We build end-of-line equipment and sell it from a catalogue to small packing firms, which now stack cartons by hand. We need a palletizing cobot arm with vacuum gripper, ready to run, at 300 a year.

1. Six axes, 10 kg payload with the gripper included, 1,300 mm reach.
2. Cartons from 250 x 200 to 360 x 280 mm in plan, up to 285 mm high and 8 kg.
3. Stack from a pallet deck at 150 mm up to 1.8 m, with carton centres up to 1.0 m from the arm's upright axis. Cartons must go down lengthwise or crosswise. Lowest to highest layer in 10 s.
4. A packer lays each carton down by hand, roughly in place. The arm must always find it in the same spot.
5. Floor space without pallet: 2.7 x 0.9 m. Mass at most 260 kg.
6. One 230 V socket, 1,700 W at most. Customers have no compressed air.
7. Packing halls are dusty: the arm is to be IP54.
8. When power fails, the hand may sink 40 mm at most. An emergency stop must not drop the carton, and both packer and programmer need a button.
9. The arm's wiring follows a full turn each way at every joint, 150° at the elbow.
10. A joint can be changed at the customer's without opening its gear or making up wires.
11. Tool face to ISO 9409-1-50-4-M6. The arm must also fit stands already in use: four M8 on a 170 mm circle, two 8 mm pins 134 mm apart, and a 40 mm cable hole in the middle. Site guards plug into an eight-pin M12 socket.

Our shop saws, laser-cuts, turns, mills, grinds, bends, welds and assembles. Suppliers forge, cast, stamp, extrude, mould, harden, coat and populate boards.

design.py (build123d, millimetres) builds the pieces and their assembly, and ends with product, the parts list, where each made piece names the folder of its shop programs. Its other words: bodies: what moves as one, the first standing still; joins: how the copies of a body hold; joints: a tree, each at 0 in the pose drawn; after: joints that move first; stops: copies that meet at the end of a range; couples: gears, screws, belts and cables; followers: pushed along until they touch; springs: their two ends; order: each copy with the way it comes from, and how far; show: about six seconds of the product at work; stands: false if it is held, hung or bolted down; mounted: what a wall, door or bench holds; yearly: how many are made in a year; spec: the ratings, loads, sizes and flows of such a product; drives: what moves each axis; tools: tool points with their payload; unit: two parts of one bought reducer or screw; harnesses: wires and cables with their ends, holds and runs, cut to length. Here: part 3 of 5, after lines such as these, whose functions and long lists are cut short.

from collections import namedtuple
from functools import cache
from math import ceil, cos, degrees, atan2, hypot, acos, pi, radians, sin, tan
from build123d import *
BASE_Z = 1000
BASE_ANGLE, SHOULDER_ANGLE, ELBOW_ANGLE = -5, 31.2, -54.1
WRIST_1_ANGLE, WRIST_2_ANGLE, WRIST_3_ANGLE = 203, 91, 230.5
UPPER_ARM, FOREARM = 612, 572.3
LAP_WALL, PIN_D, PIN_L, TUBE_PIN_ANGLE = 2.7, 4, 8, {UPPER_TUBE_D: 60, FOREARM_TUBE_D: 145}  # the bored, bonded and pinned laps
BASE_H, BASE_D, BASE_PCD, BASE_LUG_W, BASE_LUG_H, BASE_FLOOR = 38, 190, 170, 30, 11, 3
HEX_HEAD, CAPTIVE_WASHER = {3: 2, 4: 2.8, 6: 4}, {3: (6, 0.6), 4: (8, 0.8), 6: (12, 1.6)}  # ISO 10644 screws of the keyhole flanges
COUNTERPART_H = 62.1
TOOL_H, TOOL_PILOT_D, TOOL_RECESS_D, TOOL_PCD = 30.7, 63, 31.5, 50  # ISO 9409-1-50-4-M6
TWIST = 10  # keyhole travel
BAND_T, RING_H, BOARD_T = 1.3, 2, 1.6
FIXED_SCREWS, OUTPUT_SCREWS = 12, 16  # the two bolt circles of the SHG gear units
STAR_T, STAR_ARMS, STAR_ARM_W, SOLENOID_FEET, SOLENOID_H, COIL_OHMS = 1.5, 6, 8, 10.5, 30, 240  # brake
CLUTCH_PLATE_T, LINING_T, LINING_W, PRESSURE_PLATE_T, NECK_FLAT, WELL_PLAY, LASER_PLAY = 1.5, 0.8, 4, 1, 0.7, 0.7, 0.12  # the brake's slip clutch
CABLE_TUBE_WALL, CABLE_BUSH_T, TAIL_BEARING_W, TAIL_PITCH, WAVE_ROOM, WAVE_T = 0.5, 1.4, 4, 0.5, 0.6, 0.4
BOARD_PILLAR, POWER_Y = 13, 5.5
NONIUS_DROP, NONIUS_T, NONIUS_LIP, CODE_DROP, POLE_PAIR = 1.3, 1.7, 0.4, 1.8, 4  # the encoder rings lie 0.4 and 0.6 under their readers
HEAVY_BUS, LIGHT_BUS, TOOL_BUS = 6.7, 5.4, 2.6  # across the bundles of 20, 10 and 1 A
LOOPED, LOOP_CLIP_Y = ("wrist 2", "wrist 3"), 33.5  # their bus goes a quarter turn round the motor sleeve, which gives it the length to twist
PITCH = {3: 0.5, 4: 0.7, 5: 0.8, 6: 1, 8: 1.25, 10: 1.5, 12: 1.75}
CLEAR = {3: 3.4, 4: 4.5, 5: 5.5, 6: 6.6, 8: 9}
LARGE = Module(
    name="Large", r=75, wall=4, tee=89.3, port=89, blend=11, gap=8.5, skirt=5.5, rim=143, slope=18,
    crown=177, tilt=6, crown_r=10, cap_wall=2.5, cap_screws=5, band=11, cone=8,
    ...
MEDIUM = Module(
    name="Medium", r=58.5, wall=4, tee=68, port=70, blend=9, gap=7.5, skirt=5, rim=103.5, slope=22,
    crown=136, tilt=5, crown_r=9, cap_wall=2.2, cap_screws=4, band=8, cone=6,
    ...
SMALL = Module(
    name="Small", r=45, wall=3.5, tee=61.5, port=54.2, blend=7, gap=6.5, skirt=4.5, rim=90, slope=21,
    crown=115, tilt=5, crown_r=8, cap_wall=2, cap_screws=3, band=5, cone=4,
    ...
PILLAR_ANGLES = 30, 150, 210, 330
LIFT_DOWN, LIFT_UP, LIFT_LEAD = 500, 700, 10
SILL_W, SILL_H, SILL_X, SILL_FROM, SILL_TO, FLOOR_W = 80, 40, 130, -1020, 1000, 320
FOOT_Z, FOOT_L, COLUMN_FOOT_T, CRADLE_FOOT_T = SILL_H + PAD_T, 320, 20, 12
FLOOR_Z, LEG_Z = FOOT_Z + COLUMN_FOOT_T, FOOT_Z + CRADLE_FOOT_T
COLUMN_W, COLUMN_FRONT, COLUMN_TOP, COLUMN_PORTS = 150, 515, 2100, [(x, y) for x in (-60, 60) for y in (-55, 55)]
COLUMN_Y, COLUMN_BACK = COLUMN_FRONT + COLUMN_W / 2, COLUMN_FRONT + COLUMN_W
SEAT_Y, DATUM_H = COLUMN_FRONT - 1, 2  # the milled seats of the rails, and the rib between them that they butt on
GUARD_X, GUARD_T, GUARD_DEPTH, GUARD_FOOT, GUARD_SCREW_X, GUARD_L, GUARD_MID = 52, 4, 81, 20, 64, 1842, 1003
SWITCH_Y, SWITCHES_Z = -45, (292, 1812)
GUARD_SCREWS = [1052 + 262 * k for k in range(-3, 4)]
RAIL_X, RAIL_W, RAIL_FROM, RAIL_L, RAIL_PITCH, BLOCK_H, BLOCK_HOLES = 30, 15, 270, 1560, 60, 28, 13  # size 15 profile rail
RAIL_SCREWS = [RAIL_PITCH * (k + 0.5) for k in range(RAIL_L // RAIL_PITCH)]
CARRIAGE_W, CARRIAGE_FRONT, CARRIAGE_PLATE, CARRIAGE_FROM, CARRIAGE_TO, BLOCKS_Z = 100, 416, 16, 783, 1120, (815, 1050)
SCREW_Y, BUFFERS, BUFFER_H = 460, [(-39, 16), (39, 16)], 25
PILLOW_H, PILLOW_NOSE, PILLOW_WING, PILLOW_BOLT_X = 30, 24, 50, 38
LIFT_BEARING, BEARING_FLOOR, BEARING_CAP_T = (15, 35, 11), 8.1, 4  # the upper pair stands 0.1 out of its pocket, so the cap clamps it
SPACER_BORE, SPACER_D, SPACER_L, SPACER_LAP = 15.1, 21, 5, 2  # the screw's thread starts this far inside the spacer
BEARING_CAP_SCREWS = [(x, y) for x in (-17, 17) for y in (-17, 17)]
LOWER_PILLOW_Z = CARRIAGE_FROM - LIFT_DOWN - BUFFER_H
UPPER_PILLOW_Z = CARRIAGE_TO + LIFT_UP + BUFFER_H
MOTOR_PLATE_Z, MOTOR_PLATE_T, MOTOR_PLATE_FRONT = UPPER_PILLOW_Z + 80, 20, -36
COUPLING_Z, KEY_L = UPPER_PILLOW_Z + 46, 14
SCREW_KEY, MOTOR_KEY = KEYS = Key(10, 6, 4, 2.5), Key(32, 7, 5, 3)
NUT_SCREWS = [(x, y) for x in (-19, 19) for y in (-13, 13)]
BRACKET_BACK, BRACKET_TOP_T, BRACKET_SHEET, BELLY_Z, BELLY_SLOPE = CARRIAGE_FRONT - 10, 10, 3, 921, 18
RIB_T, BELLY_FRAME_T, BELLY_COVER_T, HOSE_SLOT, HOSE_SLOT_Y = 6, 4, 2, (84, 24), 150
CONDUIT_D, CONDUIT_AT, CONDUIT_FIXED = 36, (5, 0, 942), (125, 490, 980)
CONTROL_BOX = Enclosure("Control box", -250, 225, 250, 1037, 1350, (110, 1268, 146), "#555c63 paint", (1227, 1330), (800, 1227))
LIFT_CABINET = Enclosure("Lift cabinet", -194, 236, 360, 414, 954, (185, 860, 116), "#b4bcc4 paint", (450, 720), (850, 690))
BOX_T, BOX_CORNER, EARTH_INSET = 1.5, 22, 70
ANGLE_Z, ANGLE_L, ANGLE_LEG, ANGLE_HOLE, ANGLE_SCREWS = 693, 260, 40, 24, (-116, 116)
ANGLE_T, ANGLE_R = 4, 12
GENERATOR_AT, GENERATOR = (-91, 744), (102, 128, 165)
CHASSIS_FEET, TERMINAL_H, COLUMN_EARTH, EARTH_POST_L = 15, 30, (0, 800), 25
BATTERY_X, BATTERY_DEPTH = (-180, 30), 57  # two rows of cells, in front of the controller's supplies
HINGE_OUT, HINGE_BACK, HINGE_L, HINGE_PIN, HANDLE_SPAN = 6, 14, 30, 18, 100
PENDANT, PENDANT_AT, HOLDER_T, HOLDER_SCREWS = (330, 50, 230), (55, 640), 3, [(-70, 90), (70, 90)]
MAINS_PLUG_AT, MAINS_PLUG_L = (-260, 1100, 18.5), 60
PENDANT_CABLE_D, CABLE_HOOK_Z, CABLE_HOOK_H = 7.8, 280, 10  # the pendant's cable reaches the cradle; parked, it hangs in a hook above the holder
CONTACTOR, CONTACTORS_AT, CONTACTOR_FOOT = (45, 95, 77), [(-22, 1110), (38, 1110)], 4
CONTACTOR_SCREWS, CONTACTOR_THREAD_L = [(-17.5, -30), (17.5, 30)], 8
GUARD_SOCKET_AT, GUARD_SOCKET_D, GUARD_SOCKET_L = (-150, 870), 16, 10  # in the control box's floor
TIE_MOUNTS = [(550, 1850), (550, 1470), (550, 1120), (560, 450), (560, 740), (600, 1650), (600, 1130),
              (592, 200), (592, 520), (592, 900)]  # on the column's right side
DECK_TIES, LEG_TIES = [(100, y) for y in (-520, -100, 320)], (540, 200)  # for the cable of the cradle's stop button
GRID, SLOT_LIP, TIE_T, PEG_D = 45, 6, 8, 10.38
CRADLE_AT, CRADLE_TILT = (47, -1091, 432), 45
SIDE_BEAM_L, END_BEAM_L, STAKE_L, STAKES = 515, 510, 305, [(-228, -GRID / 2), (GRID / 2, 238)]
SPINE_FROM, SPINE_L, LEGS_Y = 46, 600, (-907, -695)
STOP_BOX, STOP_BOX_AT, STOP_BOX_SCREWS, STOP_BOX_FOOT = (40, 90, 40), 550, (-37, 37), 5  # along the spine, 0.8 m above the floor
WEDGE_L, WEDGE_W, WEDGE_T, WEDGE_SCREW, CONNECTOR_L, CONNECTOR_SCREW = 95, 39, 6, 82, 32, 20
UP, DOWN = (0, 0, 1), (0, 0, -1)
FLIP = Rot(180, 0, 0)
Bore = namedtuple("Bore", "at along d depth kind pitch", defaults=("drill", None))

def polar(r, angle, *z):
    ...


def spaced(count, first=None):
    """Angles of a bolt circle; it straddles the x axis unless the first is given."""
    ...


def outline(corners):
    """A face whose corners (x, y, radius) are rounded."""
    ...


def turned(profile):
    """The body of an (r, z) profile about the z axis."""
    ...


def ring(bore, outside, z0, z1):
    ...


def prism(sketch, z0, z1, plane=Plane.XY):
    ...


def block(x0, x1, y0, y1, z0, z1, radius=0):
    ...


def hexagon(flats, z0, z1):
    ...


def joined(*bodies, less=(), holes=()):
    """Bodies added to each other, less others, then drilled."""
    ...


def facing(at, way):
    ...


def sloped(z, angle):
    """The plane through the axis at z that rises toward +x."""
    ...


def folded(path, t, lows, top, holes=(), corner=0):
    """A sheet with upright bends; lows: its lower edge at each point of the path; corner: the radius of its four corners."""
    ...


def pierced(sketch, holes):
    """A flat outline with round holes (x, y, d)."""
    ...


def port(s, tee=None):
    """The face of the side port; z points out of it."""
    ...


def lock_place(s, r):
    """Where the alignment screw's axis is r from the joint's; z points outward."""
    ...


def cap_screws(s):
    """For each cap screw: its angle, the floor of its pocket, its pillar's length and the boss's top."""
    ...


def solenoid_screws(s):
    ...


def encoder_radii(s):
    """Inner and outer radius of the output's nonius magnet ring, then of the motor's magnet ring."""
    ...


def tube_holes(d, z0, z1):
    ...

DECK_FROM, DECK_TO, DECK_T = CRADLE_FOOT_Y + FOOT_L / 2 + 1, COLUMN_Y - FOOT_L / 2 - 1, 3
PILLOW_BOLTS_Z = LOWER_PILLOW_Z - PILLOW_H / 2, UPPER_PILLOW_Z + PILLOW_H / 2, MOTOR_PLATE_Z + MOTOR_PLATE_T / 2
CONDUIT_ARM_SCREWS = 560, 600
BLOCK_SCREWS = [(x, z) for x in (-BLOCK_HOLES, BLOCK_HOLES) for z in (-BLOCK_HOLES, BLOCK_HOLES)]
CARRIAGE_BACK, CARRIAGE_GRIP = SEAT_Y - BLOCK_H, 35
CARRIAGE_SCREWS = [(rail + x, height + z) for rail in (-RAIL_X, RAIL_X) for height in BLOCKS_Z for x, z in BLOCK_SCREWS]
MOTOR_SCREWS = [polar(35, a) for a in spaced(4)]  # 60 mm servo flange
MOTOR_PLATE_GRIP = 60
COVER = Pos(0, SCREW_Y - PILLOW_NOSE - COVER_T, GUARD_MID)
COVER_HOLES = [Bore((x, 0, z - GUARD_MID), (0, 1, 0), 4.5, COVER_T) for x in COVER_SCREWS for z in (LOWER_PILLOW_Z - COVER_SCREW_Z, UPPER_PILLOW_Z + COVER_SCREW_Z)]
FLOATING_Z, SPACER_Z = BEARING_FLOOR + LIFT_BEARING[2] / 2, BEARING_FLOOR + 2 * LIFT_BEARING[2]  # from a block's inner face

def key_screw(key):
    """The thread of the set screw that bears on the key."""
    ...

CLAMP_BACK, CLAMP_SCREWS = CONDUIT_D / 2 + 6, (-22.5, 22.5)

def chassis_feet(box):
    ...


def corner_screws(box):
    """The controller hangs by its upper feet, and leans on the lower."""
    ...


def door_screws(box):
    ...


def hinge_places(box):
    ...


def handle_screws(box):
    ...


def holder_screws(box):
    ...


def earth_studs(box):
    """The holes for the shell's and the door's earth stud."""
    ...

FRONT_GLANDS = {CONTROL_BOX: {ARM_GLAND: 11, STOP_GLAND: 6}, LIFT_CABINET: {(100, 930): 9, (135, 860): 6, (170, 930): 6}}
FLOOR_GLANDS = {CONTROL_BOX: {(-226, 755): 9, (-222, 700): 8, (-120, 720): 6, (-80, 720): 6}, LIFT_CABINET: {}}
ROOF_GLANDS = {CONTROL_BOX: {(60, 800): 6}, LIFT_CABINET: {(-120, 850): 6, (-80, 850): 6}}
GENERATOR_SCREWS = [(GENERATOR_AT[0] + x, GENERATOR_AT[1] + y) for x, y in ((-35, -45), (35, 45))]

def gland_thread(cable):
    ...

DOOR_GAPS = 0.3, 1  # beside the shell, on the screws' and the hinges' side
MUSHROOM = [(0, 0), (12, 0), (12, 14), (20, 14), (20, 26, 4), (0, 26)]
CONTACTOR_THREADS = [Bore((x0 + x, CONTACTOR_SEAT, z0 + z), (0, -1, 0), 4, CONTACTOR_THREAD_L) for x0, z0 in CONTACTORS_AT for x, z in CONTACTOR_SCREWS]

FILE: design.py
def make_contactor():
    """Its terminals lie above and below; their screws face the door."""
    w, depth, h = CONTACTOR
    corners = [Pos(x, 0, z) * block(-5, 5, CONTACTOR_FOOT, depth, -9, 9) for x, z in CONTACTOR_SCREWS]
    clamps = [Bore((x, depth, z), (0, -1, 0), 5, 12) for x in (-9, -3, 3, 9) for z in (9 - h / 2, h / 2 - 9)]
    return joined(block(-w / 2, w / 2, 0, depth, -h / 2, h / 2), less=corners,
                  holes=[*clamps, *[Bore((x, 0, z), (0, 1, 0), CLEAR[4], CONTACTOR_FOOT) for x, z in CONTACTOR_SCREWS]])


def make_guard_socket():
    """M12, A-coded, to IEC 61076-2-101."""
    return joined(ring(0, GUARD_SOCKET_D, -GUARD_SOCKET_L, 0), hexagon(19, 0, 4), ring(0, 15, 4, 13), less=[ring(8.2, 12, 5, 13)])


def make_chassis(box):
    """The bought electrics on their mounting plate, which lies at the wall and is cut away round the glands."""
    feet = [facing((x, COLUMN_BACK + BOX_T, z), (0, 1, 0)) * ring(8, 14, 0, CHASSIS_FEET) for x, z in chassis_feet(box)]
    y, (rail_y, rail_z) = COLUMN_BACK + BOX_T + CHASSIS_FEET, box.rail
    windows = [Bore((x, y, z), (0, 1, 0), 56, 2) for x, z in [*FRONT_GLANDS[box], *[COLUMN_EARTH] * (box is LIFT_CABINET)]]
    tapped = CONTACTOR_THREADS * (box is CONTROL_BOX)
    nuts = [facing(hole.at, hole.along) * ring(0, 8, 0, hole.depth) for hole in tapped]
    front = rail_y - 12
    battery = [block(*BATTERY_X, front, front + BATTERY_DEPTH, rail_z + TERMINAL_H + 5, box.module[1] - 2)] if box is CONTROL_BOX else []
    return joined(block(box.left + 14, box.right - 14, y, y + 2, box.bottom + 14, box.top - 14), block(box.left + 60, box.right - 40, y + 2, rail_y - 12, *box.module),
                  block(box.left + 15, box.right - 15, rail_y - 12, rail_y + 12, rail_z, rail_z + TERMINAL_H), *feet, *nuts, *battery, holes=windows + tapped)


def cabinet_angle():
    holes = [hole for z in ANGLE_SCREWS for hole in (Bore((ANGLE_HOLE, 0, z), (0, 1, 0), 6.6, ANGLE_T), Bore((0, ANGLE_HOLE + 12, z), (1, 0, 0), 6.6, ANGLE_T))]
    return [(0, ANGLE_LEG + 10), (0, 0), (ANGLE_LEG, 0)], ANGLE_T, [-ANGLE_L / 2] * 3, ANGLE_L / 2, holes, ANGLE_R


def make_cabinet_angle():
    return folded(*cabinet_angle())


def make_vacuum_generator():
    w, depth, h = GENERATOR
    silencers = [Pos(0, -depth / 2 + 2, z) * Rot(0, 90, 0) * ring(0, 18, 16 - w / 2, w / 2 - 16) for z in (22, h - 22)]
    seam = joined(block(-w, w, 12 - depth / 2, 13 - depth / 2, 0, h), less=[block(1 - w / 2, w / 2 - 1, -depth, 0, 1, h - 1)])
    corners = [(side * (w / 2 - 9), -depth / 2, z) for side in (-1, 1) for z in (22, h - 22)]
    heads = [facing((x, y + 3, z), (0, -1, 0)) * make_button_screw(4, 2) for x, y, z in corners]
    body = joined(block(-w / 2, w / 2, -depth / 2, depth / 2, 0, h, 3), less=[seam, block(16 - w / 2, w / 2 - 16, -depth / 2, 6 - depth / 2, 8, h - 8)],
                  holes=[Bore(at, (0, 1, 0), 9, 3, "flat") for at in corners])
    return joined(body, *silencers, *heads, holes=[Bore((x - GENERATOR_AT[0], y - GENERATOR_AT[1], 0), UP, 5, 12) for x, y in GENERATOR_SCREWS])

# ---------------------------------------------------------------- cradle

@cache
def profile_section(cells):
    """Slotted profile, 45 x 45 or 90 x 45, slot 10, with an M12 core in each cell."""
    half = GRID / 2
    right = [(5, half + 1), (5, half - SLOT_LIP), (10, half - SLOT_LIP), (10, half - 9), (5.5, half - 13)]
    slot = outline([*right, *[(-x, y) for x, y in right[::-1]]])
    centres = [(k - (cells - 1) / 2) * GRID for k in range(cells)]
    with BuildSketch() as section:
        RectangleRounded(cells * GRID, GRID, 3)
        slots = [(x, a) for x in centres for a in (0, 180)] + [(centres[0], 90), (centres[-1], 270)]
        add([Pos(x, 0) * Rot(0, 0, a) * slot for x, a in slots], mode=Mode.SUBTRACT)
        with GridLocations(cells * GRID - 11, GRID - 11, 2, 2):
            RectangleRounded(6, 6, 1, mode=Mode.SUBTRACT)
        if cells == 2:
            RectangleRounded(19, GRID - 6, 2, mode=Mode.SUBTRACT)
    return pierced(section.sketch, [(x, 0, 10.3) for x in centres])


def core_threads(cells):
    return [Bore(((k - (cells - 1) / 2) * GRID, 0, 0), UP, 12, 32, "tap") for k in range(cells)]


def stake_hole(z):
    """The key's way to a stake's central bolt, from the beam's underside."""
    return [Bore((12 - GRID, 0, z), (1, 0, 0), 8, 2 * GRID - 24)]


SIDE_BEAM_HOLES = [*core_threads(2), *stake_hole(-STAKES[0][0])]
END_BEAM_HOLES = [*stake_hole(STAKES[1][1] + GRID), *[hole for x in (-GRID / 2, GRID / 2) for hole in (
    Bore((x, GRID / 2, GRID / 2), (0, -1, 0), 19, 14, "flat"), Bore((x, GRID / 2 - 14, GRID / 2), (0, -1, 0), 12.5, GRID - 14))]]


def make_profile(cells, length, holes=()):
    return joined(prism(profile_section(cells), 0, length), holes=holes)


def leg_length(y):
    """From the floor plate to the underside of the sloping spine."""
    return CRADLE_AT[2] + (y - CRADLE_AT[1]) * tan(radians(CRADLE_TILT)) - 2 * GRID / cos(radians(CRADLE_TILT)) - LEG_Z


def make_cradle_leg(y):
    with BuildPart() as leg:
        add(make_profile(2, leg_length(y) + GRID, core_threads(2)))
        split(bisect_by=Plane.XY.offset(leg_length(y)).rotated((CRADLE_TILT, 0, 0)), keep=Keep.BOTTOM)
    return leg.part


GUSSET_SCREWS = [(-50, -GRID / 2), (-120, -GRID / 2), (GRID / 2, 50), (GRID / 2, 120), *[tuple(Vector(polar(80, 135)) + polar(GRID / 2, a))[:2] for a in (45, 225)]]
CHEEK_SCREWS = [(0, -30), (0, -70), *[tuple(Vector(0, GRID / 2 / cos(radians(CRADLE_TILT))) + polar(k, CRADLE_TILT))[:2] for k in (-25, 25)]]


def gusset_outline():
    """Under the cradle's low corner."""
    return pierced(outline([(-135, -38, 5), (38, -38, 5), (38, 135, 5), (0, 135, 5), (-135, 0, 5)]), [(*p, 9) for p in GUSSET_SCREWS])


def cheek_outline():
    """Ties a leg to the spine."""
    return pierced(outline([(-18, -86, 5), (18, -86, 5), (18, 25, 5), (42, 49, 5), (18, 73, 5), (-42, 14, 5), (-18, -10, 5)]), [(*p, 9) for p in CHEEK_SCREWS])


def make_cradle_gusset():
    return prism(gusset_outline(), 0, TIE_T)


def make_cradle_cheek():
    return prism(cheek_outline(), 0, TIE_T)


def slot_filling():
    right = [(4.8, -2), (4.8, -6), (9.5, -6), (9.5, -8.8), (5.5, -12.3)]
    return outline([*right, *[(-x, z) for x, z in right[::-1]]])


def make_slot_nut(d):
    """Its origin lies on the profile's face; x runs across the slot."""
    return joined(prism(slot_filling(), -10, 10, Plane.XZ), holes=[Bore((0, 0, 0), DOWN, d, 13)])


def make_stop_box():
    w, length, h = STOP_BOX
    holes = [Bore((0, y, h), DOWN, d, depth) for y in STOP_BOX_SCREWS for d, depth in ((CLEAR[5], h), (10, h - STOP_BOX_FOOT))]
    return joined(block(-w / 2, w / 2, -length / 2, length / 2, 0, h, 4), less=[make_cradle_stop_button()], holes=holes)


def make_cradle_stop_button():
    """Its stem is locked in the lid's 22 mm hole."""
    stem = [(0, -8), (14, -8), (14, -3), (11, -3), (11, 0)]
    return turned([(r, STOP_BOX[2] + z, *edge) for r, z, *edge in stem + MUSHROOM[1:]])


CONNECTOR_HOLES = [Bore((CONNECTOR_SCREW, 0, 0), DOWN, 6, 13), Bore((0, 0, CONNECTOR_SCREW), (-1, 0, 0), 6, 13)]


def make_inner_connector():
    """Lies in the slots of a beam (along x) and a stake (along z), and keeps the stake from turning."""
    return joined(prism(slot_filling(), -10, CONNECTOR_L, Plane.YZ), prism(Rot(0, 0, -90) * slot_filling(), 0.5, CONNECTOR_L), block(-10, -2, -4.8, 4.8, -3, 1), holes=CONNECTOR_HOLES)


WEDGE_HOLES = [Bore(polar(WEDGE_SCREW, leg, 0), polar(1, inward, 0), 9, WEDGE_T) for leg, inward in ((0, 90), (45, -45))]


def make_corner_bracket():
    """Fills the 45 degree corner between end beam (along x) and spine."""
    apex = Vector(polar(WEDGE_T / sin(radians(22.5)), 22.5))
    hollow = outline([(apex.X, apex.Y, 4), *[tuple(apex + polar(2 * WEDGE_L, a))[:2] for a in (0, 45)]])
    return joined(prism(outline([(0, 0, 4), (WEDGE_L, 0), polar(WEDGE_L, 45)]), -WEDGE_W / 2, WEDGE_W / 2), less=[prism(hollow, 4 - WEDGE_W / 2, WEDGE_W)], holes=WEDGE_HOLES)


def make_central_bolt():
    """Its head lies in the beam's slot, and clamps the slot's lips against the stake."""
    return joined(turned([(0, -30), (6, -30, 1), (6, -SLOT_LIP - 2), (4.9, -SLOT_LIP - 1), (4.9, 0), (9.5, 0), (9.5, 2.5), (6, 5.5), (0, 5.5)]), less=[hexagon(6, 1.5, 5.5)])


def make_end_cap(cells):
    pegs = [Pos((k - (cells - 1) / 2) * GRID, 0) * ring(0, PEG_D, -8, 0) for k in range(cells)]
    return joined(block(-cells * GRID / 2, cells * GRID / 2, -GRID / 2, GRID / 2, 0, 3, 3), *pegs)


# ---------------------------------------------------------------- standard parts

SPANNER = {3: 5.5, 4: 7, 5: 8, 6: 10, 8: 13, 16: 24}
CAP_HEAD = {3: (5.5, 2.5), 4: (7, 3), 5: (8.5, 4), 6: (10, 5), 8: (13, 6), 12: (18, 10)}
BUTTON_HEAD = {3: (5.7, 2), 4: (7.6, 2.5), 5: (9.5, 3), 6: (10.5, 4), 8: (14, 5)}


def shank(d, length):
    return [(0, -length), (d / 2, -length, 0.6 * PITCH[d]), (d / 2, 0)]


def make_cap_screw(d, length):
    head, key = CAP_HEAD[d]
    return joined(turned([*shank(d, length), (head / 2, 0), (head / 2, d, d / 10), (0, d)]), less=[hexagon(key, 0.45 * d, d)])


def make_button_screw(d, length):
    (head, key), h = BUTTON_HEAD[d], 0.55 * d
    return joined(turned([*shank(d, length), (head / 2, 0), (head / 2, 0.2 * h), (0.41 * head, 0.62 * h), (0.25 * head, h), (0, h)]), less=[hexagon(key, 0.3 * h, h)])


def make_hex_screw(d, length):
    """With its captive washer, which bears on z = 0."""
    outside, t = CAPTIVE_WASHER[d]
    return joined(turned([*shank(d, length - t), (outside / 2, 0), (outside / 2, t), (0, t)]), hexagon(SPANNER[d], t, t + HEX_HEAD[d]))


def make_alignment_screw():
    return joined(turned([*shank(3, 6), (0, 0)]), less=[block(-2, 2, -0.25, 0.25, -0.9, 0)])


def make_set_screw(d, length):
    return joined(turned([*shank(d, length), (0, 0)]), less=[hexagon(d / 2, -0.4 * length, 0)])


def make_dowel(d, length):
    return turned([(0, 0), (d / 2, 0, d / 10), (d / 2, length, d / 10), (0, length)])


def make_pillar(d, length):
    return joined(turned([*shank(d, d + 2), (0, 0)]), hexagon({3: 5, 5: 8}[d], 0, length), less=[ring(0, d, length - 8, length)])


def make_nut(d, flats, height):
    return joined(hexagon(flats, 0, height), less=[ring(0, d, 0, height)])


def make_earth_nut():
    return joined(make_nut(5, 8, 4.7), turned([(2.5, 4.7), (3.75, 4.7), (3.2, 6.2), (2.5, 6.2)]))


def make_clinch_nut():
    return turned([(2, -0.9), (2.7, -0.9), (2.7, 0), (3.95, 0), (3.95, 2), (2, 2)])


def make_tie_mount():
    return joined(block(0, 1.5, -12, 12, -12, 12), block(1.5, 5, -4, 4, -5, 5), less=[block(1.5, 3.5, -4, 4, -2.8, 2.8)])


def make_gland(d, cable):
    neck, dome = d / 2 - 0.4, d / 2 + 2.6
    return joined(turned([(0, -8), (d / 2, -8), (d / 2, 0), (neck, 0), (neck, 5.5), (dome, 5.5), (dome, 19), (neck, 25), (0, 25)]), hexagon(d + 3, 0, 3.5),
                  less=[ring(0, d - 6, -8, 8), ring(0, cable, 8, 25)])


# ---------------------------------------------------------------- pieces

ALUMINIUM, CASTING, PROFILE, STEEL, SHEET = "aluminium 6061-T6", "aluminium A356", "aluminium 6063-T6", "mild steel S235", "steel DC01"
GREY, BLUE, DARK, BLACK = "#747b83 paint", "#a6c2d8 plastic", "#2f363d paint", "#17191c paint"
ANODISED = "#252a30 anodised"


def made(name, material, finish, **words):
    PIECES[name] = {"folder": name.lower().replace(" ", "_"), "material": material, "finish": finish, **words}
    return name


def bought(name, what, finish=None, material=None, grams=None, **words):
    PIECES[name] = {"bought": what, **{word: value for word, value in (("finish", finish), ("material", material), ("grams", grams)) if value}, **words}
    return name


def thread(male, d, start, end, pitch=None):
    return {"male": male, "d": d, "pitch": pitch or PITCH[d], "from": list(start), "to": list(end)}


def axial_thread(male, d, z0, z1, pitch=None):
    return [thread(male, d, (0, 0, z0), (0, 0, z1), pitch)]


def screw(d, length, kind="Cap", finish=None):
    finish = finish or ("zinc steel" if kind == "Button" else None)
    standard = {"Cap": "ISO4762", "Button": "ISO7380", "Set": "ISO4026"}[kind]
    return bought(f"{kind} screw M{d}x{length}", f"{standard} M{d}x{length}", finish)


def dowel(d, length):
    return bought(f"Dowel {d}x{length}", f"ISO2338 {d}x{length}")


def pillar(length):
    return bought(f"Pillar M3x{length}", f"hexagon spacer M3 x {length}, male-female", "zinc steel", "steel", round(0.16 * length, 1),
                  threads=axial_thread(True, 3, 0, -5) + axial_thread(False, 3, length, length - 8))


def ball_bearing(name, code, kind="deep groove"):
    grams = {"6202": 45, "7202 B": 48, "6701": 3, "6702": 3.6, "6704": 6, "6805": 22, "6806": 26}[code]
    return [bought(f"{name} {side} ring", f"{kind} ball bearing {code}", "steel", "steel", grams / 2) for side in ("inner", "outer")]


# ---------------------------------------------------------------- places and order of assembly

PIECES, PLACES, BODIES, JOINS = {}, {}, {"frame": []}, []


def copy_of(piece, place, body):
    PLACES.setdefault(piece, []).append(place)
    BODIES.setdefault(body, []).append(f"{piece}-{len(PLACES[piece])}")
    return BODIES[body][-1]


def point(place, *at):
    return [round(v, 3) for v in (place * Pos(*at)).position]


def direction(place, way=UP):
    return [round(v, 6) for v in (place * Pos(*way)).position - place.position]


class Steps(list):
    """The steps of one sub-assembly. Ways are given in the frame of the piece that is put."""

    def put(self, piece, places, body, way=UP, travel=60, join=None, **words):
        places = places if isinstance(places, list) else [places]
        names = [copy_of(piece, place, body) for place in places]
        self.append({"put": names, **(words or ({"from": direction(places[0], way), "travel": travel} if self else {}))})
        JOINS.extend([name, *join] for name in names if join)
        return names[0]

    def put_unit(self, parts, place, way=UP, travel=60, **words):
        names = [copy_of(piece, place, body) for piece, body in parts]
        self.append({"put": names, **(words or {"from": direction(place, way), "travel": travel})})
        return names

    def put_group(self, name, steps, way, travel=60, **words):
        self.extend([{"group": name, "steps": steps}, {"put": ["@" + name], "from": list(way), "travel": travel, **words}])


def circle_of(place, r, angles, z):
    return [place * Rot(0, 0, a) * Pos(r, 0, z) for a in angles]


def twisted(seat, sense=1):
    return {"at": point(seat, 0, 0, 0), "axis": direction(seat), "angle": sense * TWIST}


BASE = Pos(0, 0, BASE_Z + BASE_H)
J1 = BASE * Rot(0, 0, 180 + BASE_ANGLE)
J2 = J1 * port(LARGE) * Rot(0, 0, 90 + SHOULDER_ANGLE)
J3 = J2 * Pos(UPPER_ARM, 0, LARGE.tee - MEDIUM.tee) * Rot(0, 0, 180)
COUNTERPART = J3 * Rot(0, 0, 180 + ELBOW_ANGLE) * FLIP
J4 = COUNTERPART * Pos(FOREARM, 0, COUNTERPART_H - SMALL.tee) * Rot(0, 0, 180)
J5 = J4 * Rot(0, 0, WRIST_1_ANGLE) * port(SMALL).inverse()
J6 = J5 * Rot(0, 0, WRIST_2_ANGLE) * port(SMALL).inverse()
FLANGE = J6 * Rot(0, 0, WRIST_3_ANGLE)
TOOL = FLANGE * Pos(0, 0, -TOOL_H)
UPPER, FORE = J2 * port(LARGE), COUNTERPART * port(MEDIUM, COUNTERPART_H)
CRADLE = Pos(CRADLE_AT) * Rot(CRADLE_TILT, 0, 0) * Rot(0, 0, -45)
SPINE = Pos(CRADLE_AT) * Rot(CRADLE_TILT, 0, 0) * Pos(0, SPINE_FROM, -1.5 * GRID) * Rot(-90, 0, 0)
STOP_PLACE = SPINE * Plane((GRID, 0, STOP_BOX_AT), (0, 1, 0), (1, 0, 0)).location
# A tie mount stands out along its x, and its cable runs along its z.
COLUMN_TIES = [Pos(COLUMN_W / 2, *p) for p in TIE_MOUNTS]
STAND_TIES = [Pos(CRADLE_AT[0], LEGS_Y[1] + GRID / 2, z) * Rot(0, 0, 90) for z in LEG_TIES]
FLOOR_TIES = [Plane((*p, SILL_H + DECK_T), UP, (0, 1, 0)).location for p in DECK_TIES]

# name, size, frame, the body of its housing, the seat of its output flange and that seat's body
Joint = namedtuple("Joint", "name size frame body seat output")
ARM = [Joint("base", LARGE, J1, "link 1", BASE, "carriage"),
       Joint("shoulder", LARGE, J2, "upper arm", J1 * port(LARGE), "link 1"),
       Joint("elbow", MEDIUM, J3, "upper arm", COUNTERPART * FLIP * Rot(0, 0, 180 / MEDIUM.bolts), "forearm"),
       Joint("wrist 1", SMALL, J4, "forearm", J5 * port(SMALL), "link 4"),
       Joint("wrist 2", SMALL, J5, "link 4", J6 * port(SMALL), "link 5"),
       Joint("wrist 3", SMALL, J6, "link 5", FLANGE, "tool")]
NAMED = {}


def brake_place(joint):
    return joint.frame * Pos(0, -joint.size.pin_r, joint.size.deck_z)


def clip_place(joint):
    """On the board: at its flat, or where the bus is looped, at the side of the motor leads' notch."""
    s = joint.size
    return Pos(s.flat_x + s.notch_w / 2, LOOP_CLIP_Y) * Rot(0, 0, 180) if joint.name in LOOPED else Location()


def fit_clutch(steps, joint, rotor):
    """The clutch plate goes on the shaft's shoulder. Springs, pressure plate and star wheel are stacked on the hub, which is then screwed home."""
    s, at, n = joint.size, joint.frame, joint.size.name
    lower, pack = Steps(), Steps()
    what = f"organic friction lining {s.lining_d} x {s.lining_d - 2 * LINING_W} x {LINING_T}, dry, friction 0.4"
    lining = bought(f"Friction lining {s.lining_d}", what, "#5b4a3a plastic", "phenolic laminate", round(0.018 * s.lining_d, 1))
    plate = lower.put(made(f"{n} clutch plate", SHEET, "blackened steel"), at * Pos(0, 0, s.clutch_z), rotor)
    lower.put(lining, at * Pos(0, 0, s.deck_z), rotor, UP, 20, (plate, "glue"))
    steps.put_group(f"{joint.name} clutch plate", lower, direction(at), 90)

    hub = pack.put(made(f"{n} encoder hub", "aluminium 7075-T6", "aluminium", threads=axial_thread(False, s.tail_d, s.nut_z, s.tail_bearing_z, TAIL_PITCH)), at, rotor)
    rings = ball_bearing(f"{n} tail bearing", s.tail_bearing, "shielded deep groove")
    _, outer = pack.put_unit(list(zip(rings, (joint.output, rotor))), at * Pos(0, 0, s.tail_bearing_z), UP, 20)
    JOINS.append([outer, hub, "glue"])
    what = "disc spring for ball bearings, {} x {} x {}, free height {}".format(*s.disc)
    disc = bought(f"Disc spring {s.disc.d}", what, "blackened steel", "spring steel", round(0.0035 * s.disc.d ** 2 * s.disc.t, 1))
    for z in s.discs_z[::-1]:
        weak = joint.name == "base" and z == s.discs_z[0]
        pack.put(made("Clutch spacer", "spring steel", "blackened steel") if weak else disc, at * Pos(0, 0, z), rotor, DOWN, 20)
    plate = pack.put(made(f"Pressure plate {s.neck_d}", "spring steel", "blackened steel"), at * Pos(0, 0, s.pressure_z), rotor, DOWN, 20)
    upper = pack.put(lining, at * Pos(0, 0, s.star_z + STAR_T), rotor, DOWN, 20, (plate, "glue"))
    star = pack.put(made(f"{n} star wheel", "spring steel", "blackened steel"), at * Pos(0, 0, s.star_z), f"{joint.name} star wheel", DOWN, 20)
    steps.put_group(f"{joint.name} clutch", pack, direction(at), 90)
    return hub, [upper, star]


def build_joint(joint):
    """Motor, gear and output flange go in from the front; brake, encoders and board from the rear."""
    # Glue is threadlocker on a ring nut and retaining compound on a round seat; the arm's screws take threadlocker too, with no join listed
    s, at, seat, n = joint.size, joint.frame, joint.seat, joint.size.name
    body, out, rotor = joint.body, joint.output, f"{joint.name} rotor"
    steps, shaft_steps, plate_steps, flange_steps = Steps(), Steps(), Steps(), Steps()
    motor, gear = f"frameless servo motor {s.stator_d} x {s.stack}, 48 V, {s.motor}", f"strain wave reducer SHG-{s.gear}-100, hollow, with crossed roller bearing"
    inner, outer = ball_bearing(f"{n} bearing", s.bearing)

    housing = steps.put(made(f"{n} housing", CASTING, GREY), at, body)
    stator = steps.put(bought(f"{n} stator", motor, "copper", "steel", s.stator_grams), at, body, DOWN, 130, (housing, "glue"))
    steps.put(bought(f"{n} preload spring", f"wave spring washer for bearing {s.bearing}", "steel", "spring steel", round(0.013 * s.bearing_d, 1), flexible=True), at * Pos(0, 0, s.rear_z + s.bearing_w), body, DOWN, 130)

    tail = axial_thread(True, s.tail_d, s.tail_z, s.thread_z, TAIL_PITCH)
    shaft = shaft_steps.put(made(f"{n} motor shaft", "alloy steel 42CrMo4", "blackened steel", threads=tail), at, rotor)
    magnets = shaft_steps.put(bought(f"{n} rotor", motor, "steel", "steel", s.rotor_grams), at, rotor, DOWN, 110, (shaft, "glue"))
    for z, way in ((s.rear_z, UP), (s.front_z, DOWN)):
        rings = shaft_steps.put_unit([(inner, rotor), (outer, body)], at * Pos(0, 0, z), way, 70)
        JOINS.append([rings[0], shaft, "press"])
    steps.put_group(f"{joint.name} shaft", shaft_steps, direction(at, DOWN), 140)

    plate = plate_steps.put(made(f"{n} bearing plate", ALUMINIUM, "aluminium"), at, body)
    plate_steps.put(bought(f"{n} motor seal", "shaft seal {} x {} x {}".format(*s.motor_seal), "black rubber", "rubber NBR", 2), at * Pos(0, 0, s.gear_l), body, DOWN, 20, (plate, "press"))
    steps.put_group(f"{joint.name} bearing plate", plate_steps, direction(at, DOWN), 80)
    JOINS.append([rings[1], plate, "glue"])

    tapped = [thread(False, s.screw, polar(s.out_r, a, s.spline_l), polar(s.out_r, a, s.gear_l - s.hat_t - 1)) for a in spaced(OUTPUT_SCREWS, 0)]
    parts = [("flexspline", 0.08, at, body, {}), ("roller outer ring", 0.33, at, body, {}), ("roller inner ring", 0.27, seat, out, {"threads": tapped}),
             ("circular spline", 0.19, seat, out, {}), ("wave generator", 0.13, at, rotor, {})]
    unit = [copy_of(bought(f"{n} {part}", gear, "steel", "steel", round(share * s.gear_grams), **words), place, on) for part, share, place, on, words in parts]
    steps.append({"put": unit, "from": direction(at, DOWN), "travel": 70})
    JOINS.append([unit[-1], shaft, "press"])  # the press backs the shaft's tail, so no force crosses the balls
    steps.put(screw(s.screw, s.fixed_l), [p * FLIP for p in circle_of(at, s.fixed_r, spaced(FIXED_SCREWS, 0), s.spline_l + 1)], body)

    flange = flange_steps.put(made(f"{n} output flange", "aluminium 7075-T6", "aluminium"), seat, out)
    tube = flange_steps.put(made(f"{n} cable tube", "stainless steel 304", "stainless steel"), seat, out, UP, 20, (flange, "glue"))
    flange_steps.put(bought(f"{n} cable bush", f"nylon washer {s.tube_bore:g} x {s.tube_d + 4} x {CABLE_BUSH_T}", "black plastic", "PA6", round(0.014 * s.tube_d, 1)),
                     seat * Pos(0, 0, s.boss_z), out, DOWN, 20, (flange, "glue"))
    flange_steps.put(bought(f"{n} output seal", "shaft seal {} x {} x {}".format(*s.output_seal), "black rubber", "rubber NBR", 1),
                     seat * FLIP, out, DOWN, 140, (flange, "press"))  # the lips of both seals face the gear's grease
    steps.put_group(f"{joint.name} output", flange_steps, direction(at, DOWN), 140)
    steps.put(screw(s.screw, s.out_l), [p * FLIP for p in circle_of(seat, s.out_r, spaced(OUTPUT_SCREWS, 0), -s.flange_t)], out)

    brake, pin_body = brake_place(joint), f"{joint.name} brake pin"
    steps.put(made(f"{s.pin} pin guide", "bearing steel 100Cr6", "blackened steel"), brake, body, UP, 90, (housing, "press"))
    spring = steps.put(made("Brake spring", "stainless steel 304", "stainless steel"), brake * Pos(0, 0, -s.guide_l), body, UP, 90)
    pin = steps.put(made(f"{s.pin} brake pin", "alloy steel 42CrMo4", "blackened steel"), brake, pin_body, UP, 90)
    hub, clutch = fit_clutch(steps, joint, rotor)
    JOINS.append([hub, shaft, "glue"])
    across = [2 * r for r in encoder_radii(s)]
    code = "incremental encoder magnet ring {:g} x {:g}, {} pole pairs, poles {:g} wide".format(*across[2:], s.code_pairs, POLE_PAIR / 2)
    nonius = "absolute encoder magnet ring {:g} x {:g}, nonius tracks of 32 and 31 pole pairs, poles {:g} wide".format(*across[:2], s.pole)
    steps.put(bought(f"{n} motor encoder ring", code, "#3a3a3a plastic", "ferrite", 3), at, rotor, UP, 90, (hub, "glue"))
    steps.put(bought(f"{n} output encoder ring", nonius, "#3a3a3a plastic", "ferrite", 4), seat, out, UP, 90, (tube, "glue"))
    coil = f"brake solenoid 48 V, {COIL_OHMS} ohms, push type, 3.3 mm stroke, held at 1.2 W after a pull-in pulse of 200 mA"
    solenoid, plunger = steps.put_unit([(bought("Brake solenoid", coil, "zinc steel", "steel", 17), body),
                                        (bought("Brake plunger", coil, "steel", "steel", 3.5), f"{joint.name} plunger")], brake, UP, 90)
    steps.put(screw(3, 8), [at * Pos(*p, s.deck_z + 2) for p in solenoid_screws(s)], body, UP, 90)
    steps.put(pillar(BOARD_PILLAR), [p * Rot(0, 0, 30) for p in circle_of(at, s.pillar_r, PILLAR_ANGLES, s.deck_z)], body, UP, 90)
    board = steps.put(made(f"{n} drive board", "FR4", "green plastic"), at * Pos(0, 0, s.board_z), body, UP, 90)
    last = steps.put(screw(3, 6, "Button"), circle_of(at, s.pillar_r, PILLAR_ANGLES, s.board_z + BOARD_T), body, UP, 90)
    clip = bought(f"{n} bus clip", f"edge clip with cable clamp, for bundle {s.bus['port']}", "black plastic", "PA6", 0.3)
    edge = at * Pos(0, 0, s.board_z) * clip_place(joint)
    from_above = {"path": [direction(edge, (5, 0, 0)), direction(edge, (0, 0, 90))]} if joint.name in LOOPED else {}
    clip = steps.put(clip, edge, body, (1, 0, 0), 50, (board, "clamp"), **from_above)
    NAMED[joint.name] = dict(housing=housing, stator=stator, rotor=magnets, spline=unit[0 if s is LARGE else 3], cam=unit[-1], board=board,
                             clutch=clutch, solenoid=solenoid, plunger=plunger, pin=pin, spring=spring, last=last, port=clip)
    return steps


def grip_bus(steps, joint):
    s, names = joint.size, NAMED[joint.name]
    bundle = TOOL_BUS if joint.output == "tool" else s.bus["tube"]
    bush = bought(f"Bus bush {bundle}", f"split strain-relief bush for hole {s.bus_hole}, bundle {bundle}", "black plastic", "PA6", 0.6)
    names["tube"] = steps.put(bush, joint.frame * Pos(0, 0, s.board_z), joint.body, UP, 90, (names["board"], "press"))


def set_screws(steps, s, seat, body):
    # These stand loose in their seat until the flange is twisted home; a spanner then tightens them through the gap
    size, shank_l = f"M{s.bolt}x{s.bolt_l}", s.bolt_l - CAPTIVE_WASHER[s.bolt][1]
    bolt = bought(f"Hex screw {size}", f"hexagon screw with captive washer, ISO 10644, {size}, 8.8", "zinc steel", "steel", {3: 1, 4: 2.2, 6: 6.8}[s.bolt],
                  threads=axial_thread(True, s.bolt, 0, -shank_l))
    steps.put(bolt, circle_of(seat, s.bolt_r, spaced(s.bolts), 0), body, UP, 30)


def lock_flange(steps, s, seat, body):
    lock = bought("Alignment screw", "slotted headless screw with shank, ISO 2342, M3x6, 45H", "steel", "steel", 0.3, threads=axial_thread(True, 3, -1.7, -6))
    steps.put(lock, seat * lock_place(s, s.port_r), body, UP, 20)


def seal_joint(steps, joint):
    # The split ring is sprung into the gap; the band is closed, and is stretched over the barrel into its groove
    n = joint.size.name
    slide = steps.put(made(f"{n} slide ring", "PTFE", "#b9c0c8 plastic", flexible=True), joint.frame, joint.body, in_place="opened")
    band = steps.put(made(f"{n} joint band", "rubber NBR", "black rubber"), joint.frame, joint.body, join=(NAMED[joint.name]["housing"], "press"), in_place="opened")
    JOINS.append([band, slide, "press"])


def close_cap(steps, s, at, body):
    for angle, _, length, top in cap_screws(s):
        steps.put(pillar(length), at * Rot(0, 0, angle) * Pos(s.cap_screw_r, 0, top) * Rot(0, 0, 30), body)
    gasket = steps.put(made(f"{s.name} cap gasket", "foam", "black rubber"), at * sloped(s.rim, s.slope).location, body, (sin(radians(s.slope)), 0, cos(radians(s.slope))), 90)
    steps.put(made(f"{s.name} cap", "ABS", BLUE), at, body, UP, 90, (gasket, "glue"))
    steps.put(screw(3, 8, "Button"), [at * Pos(polar(s.cap_screw_r, a, floor)) for a, floor, _, _ in cap_screws(s)], body)


def build_tube(name, sizes, body, ends):
    """ends: size and seat of the inner and the outer end."""
    steps, seat = Steps(), ends[0][1]
    first = steps.put(made(f"{name} inner end", ALUMINIUM, "aluminium"), seat, body)
    tube = steps.put(made(name, ALUMINIUM, "aluminium"), seat, body, UP, 40, (first, "glue"))
    second = steps.put(made(f"{name} outer end", ALUMINIUM, "aluminium"), ends[1][1], body, DOWN, 40, (tube, "glue"))
    for hole, end in zip(tube_holes(*sizes), (first, second)):
        steps.put(dowel(PIN_D, PIN_L), seat * facing(hole.at, hole.along) * Pos(0, 0, 0.1), body, DOWN, 20, (end, "press"))
    return steps

def build_column():
    steps, at = Steps(), Pos(0, COLUMN_Y, 0)
    front = lambda x, y, z: Pos(x, y, z) * Rot(90, 0, 0)
    column = steps.put(made("Column", PROFILE, "#20262c paint"), at, "frame")
    guide = "profile rail guide size 15, 1560 long, black chromed, with two blocks"
    rail = bought("Rail", guide, "blackened steel", "steel", 2260)
    runner = bought("Rail block", guide, "steel", "steel", 180, threads=[thread(False, 4, (x, -BLOCK_H, z), (x, 6 - BLOCK_H, z)) for x, z in BLOCK_SCREWS])
    for x in (-RAIL_X, RAIL_X):
        unit = [copy_of(rail, Pos(x, SEAT_Y, RAIL_FROM), "frame"), *[copy_of(runner, Pos(x, SEAT_Y, z), "carriage") for z in BLOCKS_Z]]
        steps.append({"put": unit[:1], "from": [0, -1, 0], "travel": 30})
        steps.put(screw(4, 20), [front(x, SEAT_Y - 10, RAIL_FROM + z) for z in RAIL_SCREWS], "frame")
        steps.extend({"put": [name], "from": UP, "travel": 1400} for name in unit[1:])

    drive, axis = Steps(), Pos(0, SCREW_Y, 0)
    ball_screw, top = f"ball screw 20 x {LIFT_LEAD} with flanged nut, ends machined, with keyway", UPPER_PILLOW_Z + SPACER_Z + SPACER_L
    drive.put(made("Carriage", ALUMINIUM, "aluminium"), axis, "carriage")
    unit = [copy_of(bought("Ball screw", ball_screw, "steel", "steel", 3700, threads=axial_thread(True, 15, top - SPACER_LAP, COUPLING_Z - 4, 1)), axis, "lift screw"),
            copy_of(bought("Ball nut", ball_screw, "steel", "steel", 330), axis * Pos(0, 0, CARRIAGE_TO), "carriage")]
    drive.append({"put": unit, "from": UP, "travel": 950})
    drive.put(screw(5, 20), [axis * Pos(*p, CARRIAGE_TO + 10) for p in NUT_SCREWS], "carriage", UP, 30)
    # The screw hangs in a back-to-back pair at the top; its lower bearing slides in its pocket as the column warms
    for end, bearing, heights, cap_z in ((axis * Pos(0, 0, LOWER_PILLOW_Z) * Rot(0, 180, 0), ball_bearing("Lift bearing", "6202"), [FLOATING_Z], PILLOW_H),
                                         (axis * Pos(0, 0, UPPER_PILLOW_Z), ball_bearing("Thrust bearing", "7202 B", "angular contact"),
                                          [BEARING_FLOOR, BEARING_FLOOR + LIFT_BEARING[2]], SPACER_Z)):
        support = Steps()
        pillow = support.put(made("Bearing block", ALUMINIUM, "aluminium"), end, "frame")
        support.put(bought("Buffer", "rubber buffer 16 x 28", "black rubber", "rubber NR", 7), [end * Pos(*p, -BUFFER_H) for p in BUFFERS], "frame", DOWN, 20, (pillow, "glue"))
        drive.put_group(pillow.lower(), support, direction(end), 110)
        for z in heights:
            rings = drive.put_unit(list(zip(bearing, ("lift screw", "frame"))), end * Pos(0, 0, z), UP, 70)
            JOINS.append([rings[0], unit[0], "press"])
        if cap_z == SPACER_Z:  # the nut preloads the pair while a spanner has room all round it
            drive.put(made("Nut spacer", "steel C45", "blackened steel"), end * Pos(0, 0, SPACER_Z), "lift screw")
            nut = bought("Lock nut", "lock nut KM2, M15 x 1, with threadlocker", "steel", "steel", 10, threads=axial_thread(False, 15, 0, 5, 1))
            drive.put(nut, axis * Pos(0, 0, top), "lift screw", join=(unit[0], "glue"))
        drive.put(made("Bearing cap", STEEL, "zinc steel"), end * Pos(0, 0, cap_z), "frame")
        drive.put(screw(4, 12), [end * Pos(*p, cap_z + BEARING_CAP_T) for p in BEARING_CAP_SCREWS], "frame", UP, 20)
    keys = [bought(f"Key {k.size}x{k.size}x{KEY_L}", f"parallel key DIN 6885 A, {k.size} x {k.size} x {KEY_L}", "steel", "steel", round(0.1 * k.size ** 2, 1)) for k in KEYS]
    hub, grubs = axis * Pos(0, 0, COUPLING_Z), [key_screw(key) for key in KEYS]
    drive.put(keys[0], hub, "lift screw", (0, -1, 0), 20, (unit[0], "press"))
    tapped = [thread(False, 4, h.at, Vector(h.at) + (0, h.depth - 0.3, 0)) for h in grubs]
    coupling = drive.put(bought("Coupling", "fail-safe jaw coupling 30 x 40, 12 N m, bores 12 and 14 with keyways", "aluminium", "aluminium", 60, threads=tapped), hub, "lift screw", UP, 40)
    steps.put_group("lift drive", drive, (0, -1, 0), 90)
    steps.put(screw(4, 40), [front(x, CARRIAGE_BACK - CARRIAGE_GRIP, z) for x, z in CARRIAGE_SCREWS], "carriage", UP, 90)
    steps.put(screw(8, 60), [front(x, SEAT_Y - PILLOW_WING, z) for x in (-PILLOW_BOLT_X, PILLOW_BOLT_X) for z in PILLOW_BOLTS_Z[:2]], "frame", UP, 110)
    steps.put(made("Motor plate", ALUMINIUM, "aluminium"), axis * Pos(0, 0, MOTOR_PLATE_Z), "frame", UP, 200)
    steps.put(screw(8, 70), [front(x, SEAT_Y - MOTOR_PLATE_GRIP, PILLOW_BOLTS_Z[2]) for x in (-PILLOW_BOLT_X, PILLOW_BOLT_X)], "frame", UP, 110)
    motor, face = Steps(), axis * Pos(0, 0, MOTOR_PLATE_Z + MOTOR_PLATE_T)
    servo = "servo motor 60 mm, 48 V 400 W 1.27 N m, with keyway, encoder and a spring-applied brake of twice the load's torque"
    _, shaft = motor.put_unit([(bought("Lift motor", servo, BLACK, "steel", 1700), "frame"), (bought("Lift motor shaft", servo, "steel", "steel", 85), "lift screw")], face)
    motor.put(keys[1], hub, "lift screw", (0, -1, 0), 20, (shaft, "press"))
    steps.put_group("lift motor", motor, UP, 200)
    steps.put(screw(4, 6, "Set"), [hub * front(0, h.at[1] + h.depth - 6, h.at[2]) for h in grubs], "lift screw", join=(coupling, "glue"))
    steps.put(screw(5, 16), [face * Pos(*p, 6) for p in MOTOR_SCREWS], "frame", UP, 180)

    steps.put(made("Lift cover", STEEL, BLACK), COVER, "frame", DOWN, GUARD_L + 60)
    steps.put(screw(4, 8, "Button"), [COVER * front(*hole.at) for hole in COVER_HOLES], "frame", UP, 20)
    for name, side, turn in (("Rail guard", 1, 0), ("Left rail guard", -1, 180)):
        steps.put(made(name, PROFILE, "aluminium"), Pos(side * GUARD_X, COLUMN_FRONT, GUARD_MID) * Rot(0, turn, 0), "frame", (1, 0, 0), 60)
    steps.put(screw(5, 12, "Button"), [front(x, COLUMN_FRONT - GUARD_T, z) for x in (-GUARD_SCREW_X, GUARD_SCREW_X) for z in GUARD_SCREWS], "frame", UP, 100)
    switch = bought("Limit switch", "inductive limit switch M8, 24 V, 3 mm range on all metals", "stainless steel", "steel", 12, threads=axial_thread(True, 8, 0, -GUARD_T - 0.5, 1))
    steps.put(switch, [facing((GUARD_X + GUARD_T, COLUMN_FRONT + SWITCH_Y, z), (1, 0, 0)) for z in SWITCHES_Z], "frame")
    steps.put(bought("Column cap", "profile end cap 150 x 150", "black plastic", "PA6", 110), at * Pos(0, 0, COLUMN_TOP), "frame", UP, 30, (column, "press"))
    steps.put(bought("Tie mount", "self-adhesive cable tie mount 24 x 24", "black plastic", "PA6", 1), COLUMN_TIES, "frame", (1, 0, 0), 20, (column, "glue"))
    steps.put(made("Conduit arm", STEEL, DARK), Location(), "frame", (1, 0, 0), 30)
    steps.put(screw(6, 12, "Button"), [facing((COLUMN_W / 2 + 4, y, CONDUIT_FIXED[2]), (1, 0, 0)) for y in CONDUIT_ARM_SCREWS], "frame")
    put_conduit_clamp(steps, CONDUIT_FIXED, "frame", 4)
    steps.put(made("Column foot", STEEL, DARK), at * Pos(0, 0, FOOT_Z), "frame", DOWN, 30)
    steps.put(screw(12, 50), [at * Pos(*p, FOOT_Z) * FLIP for p in COLUMN_PORTS], "frame")
    return steps


def put_conduit_clamp(steps, at, body, plate):
    tapped = [thread(False, 4, (x, CLAMP_BACK, 0), (x, CLAMP_BACK - 14, 0)) for x in CLAMP_SCREWS]
    steps.put(bought("Conduit clamp", f"snap clamp for corrugated conduit {CONDUIT_D}, with brass inserts", "black plastic", "PA6", 25, threads=tapped), Pos(at), body, DOWN, 80)
    steps.put(screw(4, 16), [Pos(at) * facing((x, CLAMP_BACK + plate, 0), (0, 1, 0)) for x in CLAMP_SCREWS], body, path=[[0, 20, 0], [0, 0, -200 if body == "carriage" else -30]])


def build_bracket():
    """A TIG-welded box, powder-coated as one."""
    steps = Steps()
    top = steps.put(made("Bracket top", STEEL, DARK), Pos(0, 0, BASE_Z - BRACKET_TOP_T), "carriage")
    steps.put(made("Bracket rib", STEEL, DARK), Pos(CONDUIT_AT) * Pos(0, CLAMP_BACK + RIB_T, 0) * Rot(90, 0, 0), "carriage", (0, -1, 0), 30, (top, "weld"))
    back = steps.put(made("Bracket back", STEEL, DARK), Pos(0, CARRIAGE_FRONT, 0) * Rot(90, 0, 0), "carriage", DOWN, 30, (top, "weld"))
    sides = [steps.put(made(f"Bracket {name} side", STEEL, DARK), Location(), "carriage", (side, 0, 0), 120, (top, "weld")) for name, side in (("left", -1), ("right", 1))]
    frame = steps.put(made("Belly frame", STEEL, DARK), BELLY * Pos(0, 0, BELLY_COVER_T), "carriage", (0, sin(radians(BELLY_SLOPE)), -cos(radians(BELLY_SLOPE))), 40)
    JOINS.extend([[*sides, "weld"], *[[side, other, "weld"] for side in sides for other in (back, frame)]])
    return steps


BELLY = Pos(0, 0, BELLY_Z) * Rot(-BELLY_SLOPE, 0, 0)


GLANDS, STUDS = {}, {}
GUARD_SOCKET = Pos(*GUARD_SOCKET_AT, CONTROL_BOX.bottom) * FLIP
EARTH_POST = Pos(COLUMN_EARTH[0], COLUMN_BACK, COLUMN_EARTH[1]) * Rot(-90, 0, 0)


def put_glands(steps, spots, wall):
    for spot, cable in spots.items():
        place, d = wall(*spot), gland_thread(cable)
        what = ("GLAND M16",) if d == 16 else ("screening cable gland M20 x 1.5", "chrome", "brass", 35)
        gland = bought(f"Gland M{d}x{cable}", *what, **({"threads": axial_thread(True, d, 0, -8, 1.5)} if d > 16 else {}))
        GLANDS[spot] = steps.put(gland, place, "frame", UP, 20), place
        nut = bought("Gland nut" + " M20" * (d > 16), f"gland lock nut M{d} x 1.5", "black plastic", "PA6", 1, threads=axial_thread(False, d, 0, 5, 1.5))
        steps.put(nut, place * Pos(0, 0, -BOX_T - 5), "frame", DOWN, 12)


def put_earth_stud(steps, hole, sheet, frame=Location(), body="frame"):
    """The sheet is masked round the stud; the wire's ring lies between it and the lock nut."""
    place = frame * facing(hole.at, hole.along)
    STUDS[hole] = steps.put(bought("Earth stud", "STUD M5x12"), place, body, DOWN, 20, (sheet, "press"))
    steps.put(bought("Earth nut", "ISO7040 M5"), place * Pos(0, 0, hole.depth + 1), body, UP, 15)


def build_box(box):
    steps = Steps()
    shell = steps.put(made(f"{box.name} shell", SHEET, box.finish), Location(), "frame")
    for name, z, way in (("floor", box.bottom, DOWN), ("roof", box.top - BOX_T, UP)):
        steps.put(made(f"{box.name} {name}", SHEET, box.finish), Pos(0, 0, z), "frame", way, 30, (shell, "weld"))
    steps.put(bought("Hinge pin", "weld-on lift-off hinge 60, pin half", "zinc steel", "steel", 20), hinge_places(box), "frame", (1, 0, 0), 20, (shell, "weld"))
    steps.put(bought("Clinch nut", "CLINCH M4"), [facing((x + BOX_T, y, z), (1, 0, 0)) for x, y, z in door_screws(box)], "frame", UP, 10, (shell, "press"))
    vent = bought(f"{box.name} vent", f"snap-in filter vent {box.vent[2]} x {box.vent[2]}", "black plastic", "ABS", 90)
    for x, side in ((box.left, -1), (box.right, 1)):
        steps.put(vent, Plane((x, COLUMN_BACK + box.vent[0], box.vent[1]), (0, side, 0), (side, 0, 0)).location, "frame", UP, 30, (shell, "snap"))
    put_earth_stud(steps, earth_studs(box)[0], shell)
    put_glands(steps, FRONT_GLANDS[box], lambda x, z: Pos(x, COLUMN_BACK, z) * Rot(90, 0, 0))
    put_glands(steps, FLOOR_GLANDS[box], lambda x, y: Pos(x, y, box.bottom) * FLIP)
    put_glands(steps, ROOF_GLANDS[box], lambda x, y: Pos(x, y, box.top))
    if box is CONTROL_BOX:
        tapped = [thread(False, 5, (x - GENERATOR_AT[0], y - GENERATOR_AT[1], 0), (x - GENERATOR_AT[0], y - GENERATOR_AT[1], 12)) for x, y in GENERATOR_SCREWS]
        generator = bought("Vacuum generator", "vacuum pump unit 24 V 60 W with release valve, filter and vacuum switch", "black plastic", "aluminium", 2200, threads=tapped)
        steps.put(generator, Pos(*GENERATOR_AT, box.top), "frame")
        steps.put(screw(5, 12, "Button"), [Pos(*p, box.top - BOX_T) * FLIP for p in GENERATOR_SCREWS], "frame", UP, 20)
        socket = bought("Guard socket", "panel socket M12, 8 pins, with leads", "chrome", "brass", 22, threads=axial_thread(True, GUARD_SOCKET_D, 0, -GUARD_SOCKET_L, 1.5))
        steps.put(socket, GUARD_SOCKET, "frame", UP, 20)
        steps.put("Gland nut", GUARD_SOCKET * Pos(0, 0, -BOX_T - 5), "frame", DOWN, 12)
    return steps


def fit_chassis(steps, box, name, what, grams):
    tapped = [thread(False, 8, (x, COLUMN_BACK + BOX_T, z), (x, COLUMN_BACK + BOX_T + CHASSIS_FEET, z)) for x, z in corner_screws(box)]
    tapped += [thread(False, h.d, h.at, Vector(h.at) + Vector(h.along) * h.depth) for h in CONTACTOR_THREADS if box is CONTROL_BOX]
    steps.put(bought(name, what, "zinc steel", "steel", grams, threads=tapped), Location(), "frame", (0, 1, 0), box.depth + 20)
    steps.put(screw(8, 16, "Button"), [Pos(x, COLUMN_BACK, z) * Rot(90, 0, 0) for x, z in corner_screws(box)], "frame", UP, 30)


PENDANT_HOLDER = Pos(PENDANT_AT[0], COLUMN_BACK + LIFT_CABINET.depth + BOX_T, PENDANT_AT[1])
PENDANT_PLACE = PENDANT_HOLDER * Pos(0, 2 * HOLDER_T + 0.5, 0)
CABLE_HOOK = PENDANT_HOLDER * Pos(0, 0, CABLE_HOOK_Z)
MAINS_PLUG = Pos(MAINS_PLUG_AT) * Rot(90, 0, 0)


def close_box(steps, box):
    """The door is lowered onto its hinge pins, and shut by two screws."""
    leaf, back = Steps(), COLUMN_BACK + box.depth
    inside = lambda spots: [facing((x, back, z), (0, -1, 0)) for x, z in spots]
    door = leaf.put(made(f"{box.name} door", SHEET, box.finish), Location(), "frame")
    leaf.put(bought("Hinge socket", "weld-on lift-off hinge 60, socket half", "zinc steel", "steel", 15), hinge_places(box), "frame", (1, 0, 0), 20, (door, "weld"))
    put_earth_stud(leaf, earth_studs(box)[1], door)
    tapped = [thread(False, 5, (0, 0, side * HANDLE_SPAN / 2), (0, 12, side * HANDLE_SPAN / 2)) for side in (-1, 1)]
    handle = bought("Door handle", f"bow handle {HANDLE_SPAN}, with M5 inserts", "black plastic", "PA6", 25, threads=tapped)
    leaf.put(handle, Pos(handle_screws(box)[0][0], back + BOX_T, (box.bottom + box.top) / 2), "frame", (0, 1, 0), 20)
    leaf.put(screw(5, 12, "Button"), inside(handle_screws(box)), "frame", UP, 20)
    if spots := holder_screws(box):
        leaf.put("Clinch nut", inside(spots), "frame", UP, 10, (door, "press"))
        leaf.put(bought("Pendant holder", "wall holder of the teach pendant", "black plastic", "ABS", 170), PENDANT_HOLDER, "frame", (0, 1, 0), 20)
        leaf.put(screw(4, 8, "Button"), [facing((x, back + BOX_T + HOLDER_T, z), (0, 1, 0)) for x, z in spots], "frame", UP, 20)
        leaf.put(bought("Cable hook", "self-adhesive snap-in cable clip 40 x 30, for cable 8", "black plastic", "PA6", 5), CABLE_HOOK, "frame", (0, 1, 0), 20, (door, "glue"))
    steps.extend([{"group": f"{box.name.lower()} door", "steps": leaf}, {"put": [f"@{box.name.lower()} door"], "path": [[0, 0, HINGE_PIN + 4], [0, 60, 0]]}])
    steps.put(screw(4, 8, "Button"), [facing((x - DOOR_GAPS[0] - BOX_T, y, z), (-1, 0, 0)) for x, y, z in door_screws(box)], "frame", UP, 20)
